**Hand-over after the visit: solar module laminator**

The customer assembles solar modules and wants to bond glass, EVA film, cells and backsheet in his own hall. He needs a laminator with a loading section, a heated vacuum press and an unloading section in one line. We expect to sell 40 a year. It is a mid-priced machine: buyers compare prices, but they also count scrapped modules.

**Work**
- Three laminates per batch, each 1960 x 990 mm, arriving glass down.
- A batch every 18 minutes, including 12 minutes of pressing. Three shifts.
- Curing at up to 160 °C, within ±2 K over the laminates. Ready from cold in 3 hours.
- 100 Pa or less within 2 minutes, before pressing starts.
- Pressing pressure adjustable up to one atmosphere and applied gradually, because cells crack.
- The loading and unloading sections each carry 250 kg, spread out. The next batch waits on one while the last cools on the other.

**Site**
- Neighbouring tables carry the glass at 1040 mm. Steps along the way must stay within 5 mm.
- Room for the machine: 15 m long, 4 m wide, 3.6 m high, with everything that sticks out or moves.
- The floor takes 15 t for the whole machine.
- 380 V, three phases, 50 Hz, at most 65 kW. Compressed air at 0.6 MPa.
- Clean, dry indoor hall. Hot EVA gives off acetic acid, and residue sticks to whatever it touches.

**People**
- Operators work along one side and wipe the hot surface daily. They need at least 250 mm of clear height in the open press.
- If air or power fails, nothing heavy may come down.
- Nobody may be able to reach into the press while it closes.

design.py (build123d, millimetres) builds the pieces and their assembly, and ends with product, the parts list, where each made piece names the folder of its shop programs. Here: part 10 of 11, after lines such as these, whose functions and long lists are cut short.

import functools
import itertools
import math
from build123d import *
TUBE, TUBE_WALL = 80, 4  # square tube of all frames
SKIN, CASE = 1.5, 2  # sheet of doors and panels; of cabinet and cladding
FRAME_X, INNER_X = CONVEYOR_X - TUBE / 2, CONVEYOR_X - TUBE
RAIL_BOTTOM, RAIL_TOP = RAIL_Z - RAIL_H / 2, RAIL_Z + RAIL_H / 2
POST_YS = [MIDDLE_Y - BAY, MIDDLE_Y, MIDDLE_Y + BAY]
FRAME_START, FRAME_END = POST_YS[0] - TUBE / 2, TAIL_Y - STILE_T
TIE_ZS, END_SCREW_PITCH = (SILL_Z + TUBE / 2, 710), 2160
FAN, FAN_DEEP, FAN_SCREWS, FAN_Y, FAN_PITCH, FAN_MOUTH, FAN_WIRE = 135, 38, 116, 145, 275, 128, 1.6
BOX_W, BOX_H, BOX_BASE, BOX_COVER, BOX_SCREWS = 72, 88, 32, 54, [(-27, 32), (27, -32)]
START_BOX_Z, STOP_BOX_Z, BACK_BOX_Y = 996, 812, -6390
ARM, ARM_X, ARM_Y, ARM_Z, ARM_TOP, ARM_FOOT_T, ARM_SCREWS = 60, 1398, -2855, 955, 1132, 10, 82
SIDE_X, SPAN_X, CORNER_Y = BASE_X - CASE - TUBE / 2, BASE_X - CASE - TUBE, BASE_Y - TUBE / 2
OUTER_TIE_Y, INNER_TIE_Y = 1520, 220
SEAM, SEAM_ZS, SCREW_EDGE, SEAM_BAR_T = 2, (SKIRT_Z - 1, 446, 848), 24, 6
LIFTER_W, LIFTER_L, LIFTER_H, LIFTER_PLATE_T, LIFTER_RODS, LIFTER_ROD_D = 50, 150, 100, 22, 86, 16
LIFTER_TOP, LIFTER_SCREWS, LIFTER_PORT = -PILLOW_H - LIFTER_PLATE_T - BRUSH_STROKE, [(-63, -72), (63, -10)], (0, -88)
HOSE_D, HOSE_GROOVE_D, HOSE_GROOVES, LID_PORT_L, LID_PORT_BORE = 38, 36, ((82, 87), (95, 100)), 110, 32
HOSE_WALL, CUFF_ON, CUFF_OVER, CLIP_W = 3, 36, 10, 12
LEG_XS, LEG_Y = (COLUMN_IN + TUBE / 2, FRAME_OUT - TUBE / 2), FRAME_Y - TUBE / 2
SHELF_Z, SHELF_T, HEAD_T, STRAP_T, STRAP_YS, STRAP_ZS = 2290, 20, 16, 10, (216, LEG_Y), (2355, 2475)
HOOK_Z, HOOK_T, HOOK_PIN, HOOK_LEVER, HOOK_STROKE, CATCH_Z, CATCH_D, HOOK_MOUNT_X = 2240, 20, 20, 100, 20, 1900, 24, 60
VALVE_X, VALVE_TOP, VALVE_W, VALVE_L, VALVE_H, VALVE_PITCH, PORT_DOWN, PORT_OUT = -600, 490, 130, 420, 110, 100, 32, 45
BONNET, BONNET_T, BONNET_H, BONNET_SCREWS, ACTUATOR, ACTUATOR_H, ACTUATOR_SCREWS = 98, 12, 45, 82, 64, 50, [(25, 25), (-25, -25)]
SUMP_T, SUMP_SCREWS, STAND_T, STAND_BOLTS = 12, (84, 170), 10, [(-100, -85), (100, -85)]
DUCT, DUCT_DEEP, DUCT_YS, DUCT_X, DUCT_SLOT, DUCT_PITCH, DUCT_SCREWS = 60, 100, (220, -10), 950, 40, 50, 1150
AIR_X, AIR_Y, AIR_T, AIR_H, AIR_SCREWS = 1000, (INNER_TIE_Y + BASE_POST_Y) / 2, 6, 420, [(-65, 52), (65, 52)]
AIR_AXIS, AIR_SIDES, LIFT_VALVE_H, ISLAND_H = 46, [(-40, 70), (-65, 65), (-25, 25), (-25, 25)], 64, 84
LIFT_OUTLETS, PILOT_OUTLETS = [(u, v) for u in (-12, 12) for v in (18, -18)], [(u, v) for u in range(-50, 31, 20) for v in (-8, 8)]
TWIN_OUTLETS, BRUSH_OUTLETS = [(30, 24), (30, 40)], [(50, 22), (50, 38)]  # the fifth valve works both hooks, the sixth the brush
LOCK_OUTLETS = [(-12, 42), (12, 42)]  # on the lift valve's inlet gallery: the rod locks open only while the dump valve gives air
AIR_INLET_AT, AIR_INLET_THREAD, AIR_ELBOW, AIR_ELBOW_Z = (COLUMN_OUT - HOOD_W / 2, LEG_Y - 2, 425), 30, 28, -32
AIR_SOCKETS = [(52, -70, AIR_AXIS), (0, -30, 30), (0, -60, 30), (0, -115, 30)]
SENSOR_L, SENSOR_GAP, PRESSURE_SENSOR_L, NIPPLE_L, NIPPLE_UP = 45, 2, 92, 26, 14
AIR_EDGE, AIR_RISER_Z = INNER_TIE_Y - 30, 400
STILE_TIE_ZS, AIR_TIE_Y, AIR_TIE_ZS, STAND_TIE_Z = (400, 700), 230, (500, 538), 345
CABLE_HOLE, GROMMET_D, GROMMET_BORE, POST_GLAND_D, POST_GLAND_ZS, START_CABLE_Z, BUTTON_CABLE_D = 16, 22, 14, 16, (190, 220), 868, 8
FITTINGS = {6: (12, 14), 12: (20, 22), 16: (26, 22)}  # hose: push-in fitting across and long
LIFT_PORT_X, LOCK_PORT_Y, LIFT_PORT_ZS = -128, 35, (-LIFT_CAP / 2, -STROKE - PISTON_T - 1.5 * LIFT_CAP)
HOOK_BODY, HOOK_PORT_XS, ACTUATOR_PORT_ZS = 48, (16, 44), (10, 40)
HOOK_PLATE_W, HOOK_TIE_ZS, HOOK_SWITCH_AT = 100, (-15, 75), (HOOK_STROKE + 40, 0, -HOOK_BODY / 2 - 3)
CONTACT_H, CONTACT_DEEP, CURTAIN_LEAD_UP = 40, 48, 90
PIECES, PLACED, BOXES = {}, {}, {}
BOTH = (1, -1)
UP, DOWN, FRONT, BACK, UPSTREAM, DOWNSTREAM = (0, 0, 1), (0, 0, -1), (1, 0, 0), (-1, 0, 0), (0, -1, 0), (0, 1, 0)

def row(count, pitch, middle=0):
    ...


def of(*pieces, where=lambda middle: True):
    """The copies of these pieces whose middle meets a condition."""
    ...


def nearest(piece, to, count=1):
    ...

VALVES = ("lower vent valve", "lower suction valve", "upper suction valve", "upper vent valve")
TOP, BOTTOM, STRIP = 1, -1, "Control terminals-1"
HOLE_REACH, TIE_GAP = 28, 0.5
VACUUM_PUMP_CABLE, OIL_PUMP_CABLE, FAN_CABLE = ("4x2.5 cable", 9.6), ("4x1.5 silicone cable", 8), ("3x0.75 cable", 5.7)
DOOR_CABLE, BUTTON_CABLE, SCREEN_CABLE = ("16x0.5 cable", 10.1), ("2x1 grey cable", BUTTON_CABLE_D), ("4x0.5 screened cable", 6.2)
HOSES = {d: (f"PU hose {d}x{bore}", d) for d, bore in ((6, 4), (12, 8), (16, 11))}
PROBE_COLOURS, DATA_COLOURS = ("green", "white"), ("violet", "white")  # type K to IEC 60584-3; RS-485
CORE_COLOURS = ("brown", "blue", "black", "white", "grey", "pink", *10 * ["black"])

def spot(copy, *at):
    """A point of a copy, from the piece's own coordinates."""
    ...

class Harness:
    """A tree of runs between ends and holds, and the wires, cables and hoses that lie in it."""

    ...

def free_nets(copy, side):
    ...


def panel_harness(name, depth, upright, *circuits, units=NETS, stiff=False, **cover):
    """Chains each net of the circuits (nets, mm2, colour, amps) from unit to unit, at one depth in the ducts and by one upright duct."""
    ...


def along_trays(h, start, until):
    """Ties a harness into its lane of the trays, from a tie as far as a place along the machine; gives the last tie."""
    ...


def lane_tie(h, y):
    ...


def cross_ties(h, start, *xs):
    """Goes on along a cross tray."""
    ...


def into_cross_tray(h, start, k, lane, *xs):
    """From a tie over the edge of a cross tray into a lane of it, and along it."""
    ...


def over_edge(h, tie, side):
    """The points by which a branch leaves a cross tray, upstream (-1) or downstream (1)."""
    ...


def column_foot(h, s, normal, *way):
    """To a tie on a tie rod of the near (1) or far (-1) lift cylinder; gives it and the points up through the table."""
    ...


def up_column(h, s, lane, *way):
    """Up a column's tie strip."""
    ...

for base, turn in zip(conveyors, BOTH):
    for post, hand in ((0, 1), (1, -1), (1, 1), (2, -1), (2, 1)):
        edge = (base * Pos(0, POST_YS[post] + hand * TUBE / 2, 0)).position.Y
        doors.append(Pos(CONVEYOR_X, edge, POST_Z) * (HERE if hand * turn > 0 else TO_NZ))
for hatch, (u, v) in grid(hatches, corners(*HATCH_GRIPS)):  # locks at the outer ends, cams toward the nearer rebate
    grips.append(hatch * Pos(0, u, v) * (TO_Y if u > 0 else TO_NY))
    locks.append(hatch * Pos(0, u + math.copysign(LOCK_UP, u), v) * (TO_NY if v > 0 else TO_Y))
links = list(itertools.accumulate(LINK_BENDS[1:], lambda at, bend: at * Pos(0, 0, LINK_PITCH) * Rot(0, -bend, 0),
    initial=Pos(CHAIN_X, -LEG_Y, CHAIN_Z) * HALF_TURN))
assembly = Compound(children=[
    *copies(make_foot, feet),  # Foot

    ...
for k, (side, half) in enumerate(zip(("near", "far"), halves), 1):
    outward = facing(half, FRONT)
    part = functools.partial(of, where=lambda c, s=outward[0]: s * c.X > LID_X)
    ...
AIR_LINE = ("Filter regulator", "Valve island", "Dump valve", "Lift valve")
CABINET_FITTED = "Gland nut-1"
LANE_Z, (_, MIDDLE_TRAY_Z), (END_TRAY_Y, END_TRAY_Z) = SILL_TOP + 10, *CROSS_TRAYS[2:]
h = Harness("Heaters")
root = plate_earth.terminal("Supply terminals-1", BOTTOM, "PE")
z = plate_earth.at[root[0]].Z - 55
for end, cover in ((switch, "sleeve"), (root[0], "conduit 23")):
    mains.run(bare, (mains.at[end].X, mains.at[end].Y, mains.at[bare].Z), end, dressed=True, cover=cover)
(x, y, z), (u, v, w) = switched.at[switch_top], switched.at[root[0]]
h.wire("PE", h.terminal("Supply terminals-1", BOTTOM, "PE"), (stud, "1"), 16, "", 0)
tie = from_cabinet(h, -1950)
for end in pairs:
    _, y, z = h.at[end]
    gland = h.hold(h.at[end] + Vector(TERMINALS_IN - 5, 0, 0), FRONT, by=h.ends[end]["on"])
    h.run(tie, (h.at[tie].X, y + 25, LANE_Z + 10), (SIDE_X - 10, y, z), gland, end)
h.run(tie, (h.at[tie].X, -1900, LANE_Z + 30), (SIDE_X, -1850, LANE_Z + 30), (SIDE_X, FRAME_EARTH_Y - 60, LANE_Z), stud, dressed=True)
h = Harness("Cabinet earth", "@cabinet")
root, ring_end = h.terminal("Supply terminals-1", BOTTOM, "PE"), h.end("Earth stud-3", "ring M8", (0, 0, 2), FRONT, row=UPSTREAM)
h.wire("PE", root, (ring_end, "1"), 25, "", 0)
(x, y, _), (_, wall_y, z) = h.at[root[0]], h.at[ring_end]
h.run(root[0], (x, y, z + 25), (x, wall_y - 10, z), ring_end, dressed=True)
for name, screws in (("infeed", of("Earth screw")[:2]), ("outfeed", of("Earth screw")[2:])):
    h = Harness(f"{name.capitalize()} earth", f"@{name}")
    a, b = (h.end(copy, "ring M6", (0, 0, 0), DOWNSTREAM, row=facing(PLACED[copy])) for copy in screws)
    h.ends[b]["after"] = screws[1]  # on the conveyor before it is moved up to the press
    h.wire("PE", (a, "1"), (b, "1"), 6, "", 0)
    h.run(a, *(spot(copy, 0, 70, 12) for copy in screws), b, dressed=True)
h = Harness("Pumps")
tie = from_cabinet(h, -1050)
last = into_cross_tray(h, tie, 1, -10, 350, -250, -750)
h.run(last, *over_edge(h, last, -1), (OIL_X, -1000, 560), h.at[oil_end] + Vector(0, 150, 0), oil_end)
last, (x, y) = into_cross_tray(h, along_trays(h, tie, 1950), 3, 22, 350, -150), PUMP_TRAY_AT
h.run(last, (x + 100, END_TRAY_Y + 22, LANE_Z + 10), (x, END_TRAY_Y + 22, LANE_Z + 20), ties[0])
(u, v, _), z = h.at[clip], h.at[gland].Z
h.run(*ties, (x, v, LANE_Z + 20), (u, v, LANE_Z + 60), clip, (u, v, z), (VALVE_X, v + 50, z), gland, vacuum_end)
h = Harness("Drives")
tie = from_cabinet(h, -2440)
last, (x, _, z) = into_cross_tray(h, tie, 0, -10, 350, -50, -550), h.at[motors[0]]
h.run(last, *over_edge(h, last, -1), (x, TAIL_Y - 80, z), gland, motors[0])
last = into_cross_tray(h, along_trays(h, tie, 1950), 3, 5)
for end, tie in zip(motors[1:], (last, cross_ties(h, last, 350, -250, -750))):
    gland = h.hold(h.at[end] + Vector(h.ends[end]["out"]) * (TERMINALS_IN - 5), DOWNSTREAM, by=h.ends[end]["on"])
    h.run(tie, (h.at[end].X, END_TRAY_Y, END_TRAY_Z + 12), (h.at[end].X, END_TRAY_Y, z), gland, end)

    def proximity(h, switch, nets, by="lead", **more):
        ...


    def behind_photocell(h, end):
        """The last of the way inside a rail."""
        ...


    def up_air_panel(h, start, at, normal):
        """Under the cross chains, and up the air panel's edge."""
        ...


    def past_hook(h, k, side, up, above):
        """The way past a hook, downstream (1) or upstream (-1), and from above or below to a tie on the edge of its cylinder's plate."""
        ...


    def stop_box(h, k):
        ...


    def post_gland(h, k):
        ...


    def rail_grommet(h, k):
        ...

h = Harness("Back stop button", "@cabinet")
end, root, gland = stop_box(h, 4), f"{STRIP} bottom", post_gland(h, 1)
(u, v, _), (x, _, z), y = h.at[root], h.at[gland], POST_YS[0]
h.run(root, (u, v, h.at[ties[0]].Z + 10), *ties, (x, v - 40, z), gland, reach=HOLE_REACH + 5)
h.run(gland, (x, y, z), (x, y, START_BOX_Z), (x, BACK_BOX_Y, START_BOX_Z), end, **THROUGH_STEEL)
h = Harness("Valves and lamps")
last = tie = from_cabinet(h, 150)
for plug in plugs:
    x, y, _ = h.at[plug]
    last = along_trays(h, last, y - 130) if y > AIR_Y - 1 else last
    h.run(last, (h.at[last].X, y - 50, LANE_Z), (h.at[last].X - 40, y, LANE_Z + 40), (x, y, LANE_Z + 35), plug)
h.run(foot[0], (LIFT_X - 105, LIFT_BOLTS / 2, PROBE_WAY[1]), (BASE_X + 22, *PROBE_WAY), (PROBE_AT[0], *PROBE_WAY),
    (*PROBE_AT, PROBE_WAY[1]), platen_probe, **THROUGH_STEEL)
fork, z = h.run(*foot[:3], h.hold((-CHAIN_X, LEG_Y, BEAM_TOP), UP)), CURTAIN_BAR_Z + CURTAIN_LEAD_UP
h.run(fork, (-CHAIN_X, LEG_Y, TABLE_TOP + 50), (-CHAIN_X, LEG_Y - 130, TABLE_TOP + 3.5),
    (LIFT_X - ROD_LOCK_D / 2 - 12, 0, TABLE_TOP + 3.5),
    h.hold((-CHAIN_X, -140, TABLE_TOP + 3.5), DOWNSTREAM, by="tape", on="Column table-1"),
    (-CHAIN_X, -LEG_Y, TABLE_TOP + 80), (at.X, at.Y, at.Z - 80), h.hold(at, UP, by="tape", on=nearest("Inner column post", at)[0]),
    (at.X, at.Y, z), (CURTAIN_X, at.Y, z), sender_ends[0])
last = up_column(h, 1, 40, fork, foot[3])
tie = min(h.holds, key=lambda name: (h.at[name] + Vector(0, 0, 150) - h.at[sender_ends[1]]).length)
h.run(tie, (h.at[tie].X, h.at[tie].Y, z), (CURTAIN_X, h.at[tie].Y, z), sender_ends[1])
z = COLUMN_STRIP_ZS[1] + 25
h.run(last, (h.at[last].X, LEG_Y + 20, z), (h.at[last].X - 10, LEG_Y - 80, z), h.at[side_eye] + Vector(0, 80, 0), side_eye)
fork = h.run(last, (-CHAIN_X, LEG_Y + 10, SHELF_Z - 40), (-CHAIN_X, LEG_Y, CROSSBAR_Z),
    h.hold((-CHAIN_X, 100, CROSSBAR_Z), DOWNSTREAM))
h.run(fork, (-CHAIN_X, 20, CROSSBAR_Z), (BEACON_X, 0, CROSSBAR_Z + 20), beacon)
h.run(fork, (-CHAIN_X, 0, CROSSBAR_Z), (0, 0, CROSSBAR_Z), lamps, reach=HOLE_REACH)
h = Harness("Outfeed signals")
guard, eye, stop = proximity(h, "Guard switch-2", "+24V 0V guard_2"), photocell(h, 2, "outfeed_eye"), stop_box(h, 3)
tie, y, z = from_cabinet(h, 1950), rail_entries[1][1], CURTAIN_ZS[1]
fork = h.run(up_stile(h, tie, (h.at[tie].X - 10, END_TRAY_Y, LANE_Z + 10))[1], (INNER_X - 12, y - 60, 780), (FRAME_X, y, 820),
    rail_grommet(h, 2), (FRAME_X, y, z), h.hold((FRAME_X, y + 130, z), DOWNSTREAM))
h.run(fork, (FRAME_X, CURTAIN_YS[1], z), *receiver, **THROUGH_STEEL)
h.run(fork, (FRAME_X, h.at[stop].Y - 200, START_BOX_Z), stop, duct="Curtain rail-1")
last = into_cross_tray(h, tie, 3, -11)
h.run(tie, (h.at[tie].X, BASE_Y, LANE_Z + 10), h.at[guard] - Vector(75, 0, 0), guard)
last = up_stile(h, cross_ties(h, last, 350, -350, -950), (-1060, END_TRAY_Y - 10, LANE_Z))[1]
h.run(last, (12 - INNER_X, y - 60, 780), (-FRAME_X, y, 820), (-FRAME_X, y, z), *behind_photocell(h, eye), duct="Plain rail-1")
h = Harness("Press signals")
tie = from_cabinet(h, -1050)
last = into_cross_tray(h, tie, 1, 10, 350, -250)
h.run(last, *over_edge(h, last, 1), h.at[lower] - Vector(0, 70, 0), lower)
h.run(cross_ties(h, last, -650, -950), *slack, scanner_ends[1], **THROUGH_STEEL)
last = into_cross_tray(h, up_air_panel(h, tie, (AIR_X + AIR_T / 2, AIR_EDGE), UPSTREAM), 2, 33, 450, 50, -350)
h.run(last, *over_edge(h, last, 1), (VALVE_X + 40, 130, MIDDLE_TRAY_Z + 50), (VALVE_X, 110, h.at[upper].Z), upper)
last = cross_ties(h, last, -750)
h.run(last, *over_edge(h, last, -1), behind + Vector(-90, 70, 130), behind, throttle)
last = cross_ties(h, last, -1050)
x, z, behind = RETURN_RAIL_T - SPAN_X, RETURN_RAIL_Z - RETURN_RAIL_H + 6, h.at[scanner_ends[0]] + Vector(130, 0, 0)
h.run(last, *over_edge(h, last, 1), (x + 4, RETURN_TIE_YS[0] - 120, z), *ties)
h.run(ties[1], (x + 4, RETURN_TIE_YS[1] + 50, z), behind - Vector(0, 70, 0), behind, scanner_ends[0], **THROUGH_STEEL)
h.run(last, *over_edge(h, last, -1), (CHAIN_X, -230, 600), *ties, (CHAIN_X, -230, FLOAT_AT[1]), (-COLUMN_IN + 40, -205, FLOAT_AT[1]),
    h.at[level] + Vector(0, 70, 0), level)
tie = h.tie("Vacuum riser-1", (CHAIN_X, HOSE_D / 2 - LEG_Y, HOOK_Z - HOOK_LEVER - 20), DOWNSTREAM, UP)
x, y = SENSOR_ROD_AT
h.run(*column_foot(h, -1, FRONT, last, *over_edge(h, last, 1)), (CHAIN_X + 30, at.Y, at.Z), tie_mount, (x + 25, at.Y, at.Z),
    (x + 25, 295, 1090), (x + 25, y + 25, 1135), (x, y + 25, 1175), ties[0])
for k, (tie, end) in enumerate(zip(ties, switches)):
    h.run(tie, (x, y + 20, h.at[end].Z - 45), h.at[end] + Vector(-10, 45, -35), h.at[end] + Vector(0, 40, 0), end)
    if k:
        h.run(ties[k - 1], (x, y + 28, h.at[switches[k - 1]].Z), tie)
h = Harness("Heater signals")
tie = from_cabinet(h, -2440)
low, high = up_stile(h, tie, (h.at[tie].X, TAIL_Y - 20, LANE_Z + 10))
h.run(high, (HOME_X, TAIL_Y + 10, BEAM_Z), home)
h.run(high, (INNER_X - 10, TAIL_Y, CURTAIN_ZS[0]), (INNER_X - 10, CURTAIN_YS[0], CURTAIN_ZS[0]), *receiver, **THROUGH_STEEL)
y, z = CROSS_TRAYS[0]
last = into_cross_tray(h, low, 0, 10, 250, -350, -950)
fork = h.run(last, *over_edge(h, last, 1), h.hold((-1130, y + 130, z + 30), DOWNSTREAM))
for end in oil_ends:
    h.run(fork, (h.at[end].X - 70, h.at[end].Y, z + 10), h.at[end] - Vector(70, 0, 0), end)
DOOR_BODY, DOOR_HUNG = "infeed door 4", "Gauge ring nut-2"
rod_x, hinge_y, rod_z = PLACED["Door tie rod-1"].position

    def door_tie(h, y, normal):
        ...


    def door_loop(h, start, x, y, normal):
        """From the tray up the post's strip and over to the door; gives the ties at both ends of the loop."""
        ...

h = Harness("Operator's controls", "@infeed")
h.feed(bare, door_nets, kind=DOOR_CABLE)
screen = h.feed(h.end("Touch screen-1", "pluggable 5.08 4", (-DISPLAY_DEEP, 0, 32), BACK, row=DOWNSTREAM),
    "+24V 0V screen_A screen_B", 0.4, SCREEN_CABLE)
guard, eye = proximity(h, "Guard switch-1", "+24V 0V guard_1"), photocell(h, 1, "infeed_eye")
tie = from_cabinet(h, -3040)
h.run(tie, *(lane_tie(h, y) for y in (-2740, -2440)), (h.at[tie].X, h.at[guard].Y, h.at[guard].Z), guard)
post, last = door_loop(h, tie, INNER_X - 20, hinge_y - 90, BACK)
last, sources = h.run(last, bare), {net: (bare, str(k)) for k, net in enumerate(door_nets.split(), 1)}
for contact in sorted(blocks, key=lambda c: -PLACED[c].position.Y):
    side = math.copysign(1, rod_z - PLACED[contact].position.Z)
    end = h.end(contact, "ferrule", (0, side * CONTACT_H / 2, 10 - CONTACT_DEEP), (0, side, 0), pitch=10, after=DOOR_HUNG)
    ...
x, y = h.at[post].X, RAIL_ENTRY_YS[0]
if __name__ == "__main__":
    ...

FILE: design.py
    fork = h.run(post, *(h.slot_tie("Post tie strip", x, POST_YS[2], z) for z in (500, 700)), (x, POST_YS[2] - 20, 780), (x, y + 20, 810),
        (FRAME_X, y, 830), rail_grommet(h, 1), (FRAME_X, y, ARM_Z), h.hold((FRAME_X, y + 60, ARM_Z), DOWNSTREAM))
    h.run(fork, *behind_photocell(h, eye), duct="Screen rail-1")
    h.run(fork, (FRAME_X - 5, ARM_Y, ARM_Z), (ARM_X, ARM_Y, ARM_Z), (ARM_X, ARM_Y, ARM_TOP + 45), screen, reach=HOLE_REACH + 7)

    h = Harness("Gauge hoses")
    dials = [h.end(f"Gauge case-{k}", "fitting", (0, 0, -46), DOWN, after=DOOR_HUNG) for k in (1, 2)]
    nipples = [h.end(f"Pressure sensor-{k}", "fitting", (NIPPLE_L, 0, NIPPLE_UP), FRONT) for k in (1, 2)]
    tie = lane_tie(h, -2740)
    _, last = door_loop(h, tie, INNER_X - 40, hinge_y - 100, DOWN)
    for dial, at in zip(dials, (h.run(last, door_tie(h, h.at[dials[0]].Y + 50, DOWN)), last)):
        x, y, z = h.at[dial]
        h.run(at, (rod_x - 10, y - 10, rod_z - 10), (x - 55, y, rod_z - 15), (x - 55, y, z), dial)
    tie = along_trays(h, tie, -1050)
    starts = tie, up_air_panel(h, tie, (AIR_X + AIR_T, AIR_EDGE + 8), FRONT)
    for k, lane, start, side, dial, nipple in zip((1, 2), (31, -36), starts, BOTH, dials[::-1], nipples[::-1]):
        h.cable(HOSES[6], dial, nipple, None)
        last = into_cross_tray(h, start, k, lane, 350, -150)
        h.run(last, *over_edge(h, last, side), h.at[nipple] + Vector(150, 0, 0), nipple)

    # The buttons at the nose: their cables go down inside the end posts


    def up_switch_post(h, k, y, top):
        """From the terminals by a gland into the post; gives the gland and the corner points inside."""
        root, gland = f"{STRIP} bottom", post_gland(h, k)
        (u, v, _), (x, _, z) = h.at[root], h.at[gland]
        return h.run(root, (u, v, z), (x, v - 18, z), gland, reach=HOLE_REACH + 5), (x, y, z), (x, y, top)


    h, box = Harness("Start button", CABINET_FITTED), "Button box base-1"
    end = h.feed(h.bare_end("strip", spot(box, 0, 14 - BOX_H / 2, BOX_BASE / 2), UP), "+24V start", kind=BUTTON_CABLE)
    last = h.run(*up_switch_post(h, 2, POST_YS[0] + 20, START_CABLE_Z), post_gland(h, 4), reach=HOLE_REACH)
    entry = spot(box, 0, 1 - BOX_H / 2, BOX_BASE / 2)
    h.run(last, (FRAME_X, FRAME_START - 120, START_CABLE_Z), (FRAME_X, entry.Y, RAIL_BOTTOM - 55), h.hold(entry, UP, by=box), end)
    contact = h.run(end, spot(box, 0, 0, BOX_BASE / 2), h.end("Contact block-8", "ferrule", (0, 0, -CONTACT_DEEP), DOWN, pitch=10),
        dressed=True)
    for net, pin, colour in zip(("+24V", "start"), "12", CORE_COLOURS):
        h.wire(net, (end, pin), (contact, pin), 0.75, colour, 0.02)

    h = Harness("Front stop button", CABINET_FITTED)
    end = stop_box(h, 2)
    h.run(*up_switch_post(h, 3, POST_YS[0], STOP_BOX_Z), end, reach=HOLE_REACH)

    # Inside the cabinet
    duct_y, duct_z = list(spot("Wiring duct-2", 0, 0, DUCT_DEEP - 20))[1:]
    h = Harness("Cabinet guards", CABINET_FITTED)
    guards = sorted((proximity(h, f"Guard switch-{k}", f"S+ S- guard_{k}", source="Safety relay-1") for k in (3, 4)),
        key=lambda end: -h.at[end].X)
    root, z, (upright, _, low) = "Safety relay-1 bottom", PLACED["Wiring duct-1"].position.Z, spot("Wiring duct-2", DUCT_X, 0, 0)
    (x, y, _), fork = h.at[root], h.hold((h.at[guards[0]].X + DUCT_PITCH, duct_y, z), FRONT)
    h.run(root, (x, y, low), (upright, duct_y, low), (upright, duct_y, z), fork, duct="Wiring duct-1", dressed=True)
    for end in guards:
        x, y, level = h.at[end]
        h.run(fork, (x, duct_y, z), (x, duct_y, z - 45), (x, y + 40, z - 45), (x, y + 40, level), end, dressed=True)
    h = Harness("Fans", CABINET_FITTED)
    leads = [h.feed(h.end(f"Fan frame-{k}", "lead", (FAN / 2 - 3, 0, -FAN_DEEP), DOWN), "FL FN PE", 0.1, FAN_CABLE, "Fan terminals-1")
        for k in (1, 2)]
    root = "Fan terminals-1 bottom"
    (x, y, _), mouth = h.at[root], spot("Wiring duct-2", DUCT_X + DUCT / 2, 0, 0).X
    wall = h.hold((mouth + 110, FRAME_START - CASE - FAN_CABLE[1], duct_z), FRONT, by="tape", on="Cabinet shell-1")
    h.run(root, (x, y, duct_z), (mouth + 10, y, duct_z), h.at[wall] - Vector(35, 0, 0), wall, dressed=True)
    for end in leads:
        h.run(wall, h.at[wall] + Vector(55, 0, 0), h.at[end] - Vector(70, 0, 0), end)
    panel_harness("Heater feed", 80, -1, ("L1 L2 L3", 35, "black", 73), units=("Supply terminals-1", "Heater contactor-1"), stiff=True)
    panel_harness("Starter feed", 18, -1, ("L1 L2 L3 N", 6, "black", 23), cover="sleeve")  # short-circuit proof, ahead of its breakers
    panel_harness("Heater branches", 40, -1, ("H1 H2 H3", 16, "black", 36.5),
        units=("Heater breaker-1", "Heater contactor-1", "Heater breaker-2"))
    for pair in "AB":
        panel_harness(f"Relay feed {pair}", 60, -1, (f"H{pair}1 H{pair}2 H{pair}3", 16, "black", 36.5))
    panel_harness("Pump feeds", 30, -1, ("VU VV VW", 2.5, "black", 11.5), ("OU OV OW", 1.5, "black", 5))
    panel_harness("Drive feed", 62, -1, ("D1 D2 D3 K1 K2 K3 E1 E2 E3", 1.5, "black", 4.5))
    panel_harness("Control feed", 62, 1, ("CL CN", 1.5, "red", 0.7))
    panel_harness("Fan feed", 72, 1, ("FL FN", 1.5, "red", 0.2))
    panel_harness("Heater earth", 80, -1, ("PE", 10, "", 0), units=("Supply terminals-1", *of("Solid state relay")))
    panel_harness("Panel earth", 8, -1, ("PE", 2.5, "", 0))
    for name, depth, nets, colours in (("Drive bus", 32, "drive_A drive_B", DATA_COLOURS),
            ("Screen bus", 32, "screen_A screen_B", DATA_COLOURS), ("Platen probe link", 14, "platen+ platen-", PROBE_COLOURS),
            ("Oil probe link", 20, "oil+ oil-", PROBE_COLOURS), ("Limit probe link", 26, "limit+ limit-", PROBE_COLOURS)):
        panel_harness(name, depth, 1, *((net, 0.5, colour, 0) for net, colour in zip(nets.split(), colours)), cover="twisted")
    signals = {net for copy in ("Safety relay-1", "Controller-1", "Analogue module-1", "Temperature limiter-1") for side in (TOP, BOTTOM)
        for net in free_nets(copy, side)}
    panel_harness("Panel control", 50, 1, ("+24V 0V safe_24V", 0.75, "blue", 5.1), (" ".join(sorted(signals)), 0.5, "blue", 0.1))

    # Air
    h = Harness("Air feed", "Earth nut-2")
    a = h.end("Air inlet-1", "fitting", (-AIR_ELBOW / 2 - FITTINGS[16][1], 0, AIR_ELBOW_Z), BACK)
    b = h.end("Filter regulator-1", "fitting", (AIR_SIDES[0][0] - FITTINGS[16][1], 0, AIR_AXIS), BACK)
    grip = h.hold(spot("Air hose grommet-1", 0, 0, SEAM_BAR_T / 2), FRONT, by="Air hose grommet-1")
    h.run(a, h.at[a] - Vector(60, 0, 0), h.at[grip] + Vector(60, 0, 0), grip, h.at[grip] - Vector(60, 0, 0),
        (h.at[b].X, AIR_EDGE - 10, h.at[b].Z), b)
    h.cable(HOSES[16], a, b, None)
    for k, (a, b) in enumerate(itertools.pairwise(of(*AIR_LINE))):
        h, d = Harness(f"Air supply {k + 1}", "Earth nut-2"), 16
        a, b = (h.end(copy, "fitting", (face + s * FITTINGS[d][1], 0, AIR_AXIS), (s, 0, 0))
            for copy, face, s in ((a, AIR_SIDES[k][1], 1), (b, AIR_SIDES[k + 1][0], -1)))
        h.cable(HOSES[d], a, h.run(a, b), None)


    def from_air_panel(h, copy, d, face, outlets, z):
        """From a valve's outlets to a tie on the panel."""
        top = face + FITTINGS[d][1]
        valve = h.end(copy, "fitting", (0, 0, top), UP, "outlets", pins=[(*at, top) for at in outlets])
        x, y, low = h.at[valve]
        return valve, h.run(valve, (x + 75, y, low), (x + 75, y - 80, z + 10), (AIR_X + 30, AIR_TIE_Y + 110, z + 5),
            h.tie("Air panel-1", (AIR_X + AIR_T, AIR_TIE_Y, z), FRONT, DOWNSTREAM))


    h = Harness("Lift hoses")
    valve, tie = from_air_panel(h, "Lift valve-1", 12, LIFT_VALVE_H, LIFT_OUTLETS + LOCK_OUTLETS, AIR_TIE_ZS[0])
    last = into_cross_tray(h, tie, 2, 9, 150, -450, -1050)
    for k, s, way in ((1, 1, (tie, (AIR_X + 25, 110, AIR_TIE_ZS[0] + 20))), (2, -1, (last, *over_edge(h, last, 1)))):
        fork = h.run(*way, h.hold((s * SIDE_X, 85, 600), FRONT))
        for pin, z, up in zip((2 * k - 1, 2 * k), LIFT_PORT_ZS, (-1, 1)):
            net = "raise" if up > 0 else "lower"
            port = h.end(f"Lift cylinder-{k}", "fitting", (LIFT_PORT_X, 0, z + up * (13 + FITTINGS[12][1])), (0, 0, up), net)
            h.cable(HOSES[12], valve, port, [[net, str(pin), "1", "blue"]])
            h.run(fork, (h.at[port].X, 70, 600), h.at[port] + Vector(0, 0, up * 70), port)
        port = h.end(f"Lift cylinder-{k}", "fitting", (LIFT_PORT_X, LOCK_PORT_Y, LIFT_PORT_ZS[0] - 8 - FITTINGS[6][1]), DOWN, "unlock")
        h.cable(HOSES[6], valve, port, [["unlock", str(len(LIFT_OUTLETS) + k), "1", "blue"]])
        h.run(fork, (h.at[port].X - s * 20, 80, 600), h.at[port] - Vector(s * 20, 0, 140), h.at[port] - Vector(0, 0, 60), port)

    h, low = Harness("Brush hoses"), AIR_SOCKETS[1][1] - FITTINGS[6][1]
    (u, v), (_, w) = BRUSH_OUTLETS
    valve = h.end("Valve island-1", "fitting", (u, low, (v + w) / 2), UPSTREAM, "brush", pins=[(u, low, v), (u, low, w)])
    (x, y, _), tie = h.at[valve], lane_tie(h, 750)
    last = along_trays(h, h.run(valve, (x, y, LANE_Z + 80), (h.at[tie].X, y + 50, LANE_Z + 10), tie), 1350)
    ports = [h.end(c, "fitting", (LIFTER_PORT[0], -LIFTER_L / 2 - FITTINGS[6][1], LIFTER_PORT[1]), UPSTREAM) for c in of("Brush cylinder")]
    y = OUTER_TIE_Y - TUBE / 2 - 3.5
    mounts = [h.hold((x, y, TIE_ZS[0]), FRONT, by="tape", on=nearest("Base tie", Vector(0, y, 0))[0]) for x in row(5, -450)]
    far = h.run(last, (h.at[last].X, y - 80, LANE_Z + 30), (h.at[last].X - 70, y - 10, LANE_Z + 30), (980, y, TIE_ZS[0]), *mounts)
    ways = ((last, (h.at[last].X, y - 60, LANE_Z + 40)), (far, (-1150, y - 10, TIE_ZS[0]), (-1200, y - 10, LANE_Z + 60)))
    for k, (port, way) in enumerate(zip(ports, ways), 1):
        h.cable(HOSES[6], valve, port, [["brush", str(k), "1", "blue"]])
        h.run(*way, h.at[port] + Vector(h.ends[port]["out"]) * 70, port)

    h = Harness("Pilot hoses", "Fork pin-2")
    valve, tie = from_air_panel(h, "Valve island-1", 6, ISLAND_H, PILOT_OUTLETS + TWIN_OUTLETS, AIR_TIE_ZS[1])
    last = into_cross_tray(h, tie, 2, -16, 250, -250)

    x = VALVE_X + VALVE_W / 2 + STAND_T
    way = last, *over_edge(h, last, -1), (x + 15, -110, STAND_TIE_Z + 10)
    for k in (4, 3, 2, 1):
        out = ACTUATOR / 2 + FITTINGS[6][1]
        ports = h.end(f"Valve cylinder-{k}", "fitting", (out, 0, ACTUATOR_H / 2), FRONT, pins=[(out, 0, z) for z in ACTUATOR_PORT_ZS])
        _, y, z = h.at[h.hoses(6, valve, 2 * k - 1, ports, VALVES[k - 1])]
        way = [h.run(*way, h.tie("Valve stand-1", (x, y + 20, STAND_TIE_Z), FRONT, DOWNSTREAM))]
        h.run(*way, (x + 20, y - 30, STAND_TIE_Z + 10), (x + 45, y, z), ports)
    last = cross_ties(h, last, -650, -1050)
    for k, s, way in ((1, 1, (tie, (AIR_X + 25, 140, AIR_TIE_ZS[1] + 10))), (2, -1, (last, *over_edge(h, last, 1)))):
        top = HOOK_BODY / 2 + FITTINGS[6][1]
        ports = h.end(f"Hook cylinder-{k}", "fitting", (sum(HOOK_PORT_XS) / 2, 0, top), UP, pins=[(u, 0, top) for u in HOOK_PORT_XS])
        h.hoses(6, valve, 7 + 2 * k, ports, "hooks")
        strip_top = up_column(h, s, 20, *column_foot(h, s, DOWNSTREAM, *way))
        tie = h.run(strip_top, (h.at[strip_top].X, LEG_Y + 25, SHELF_Z - 35), *past_hook(h, k, 1, HOOK_TIE_ZS[1], -40), reach=45)
        h.run(tie, h.at[tie] + Vector(s * 5, 5, 40), *(h.at[ports] + Vector(s * u, v, 80) for u, v in ((25, 55), (0, 0))), ports)

    h, d = Harness("Lid hose", "Hose cuff-2"), HOSE_D + 2 * HOSE_WALL
    riser_top, port = (h.end(cuff, "fitting", (0, 0, CUFF_OVER), UP, after=cuff) for cuff in of("Hose cuff"))
    h.cable((f"black rubber vacuum hose {d}x{HOSE_D}", d), riser_top, port, None)
    h.run(riser_top, *(at.position for at in links), port, chain=True)

    SEQUENCE = ("base", "feet", "lift", "brush", "circuits", "sheet motor", "platen", "sensors", "transport", "lid", "columns", "riser",
        "infeed", "outfeed", "vacuum pump", "cabinet", "electrics", "controls", "covers", "cladding", "tank", "light curtain", "doors")
    BATCH = 720
    WETTED = ("Platen", "Diaphragm", "Clamp side bar", "Clamp end bar", "Chamber seal", "Vacuum header", "Header branch",
        "Header elbow", "Header bellows", "Valve block", "Valve disc", "Pump line")
    hooks_off, hooks_in = ({"near hook rod": at, "far hook rod": at} for at in (HOOK_STROKE, 0))

    product = {
        "name": "Solar module laminator",
        "yearly": 40,
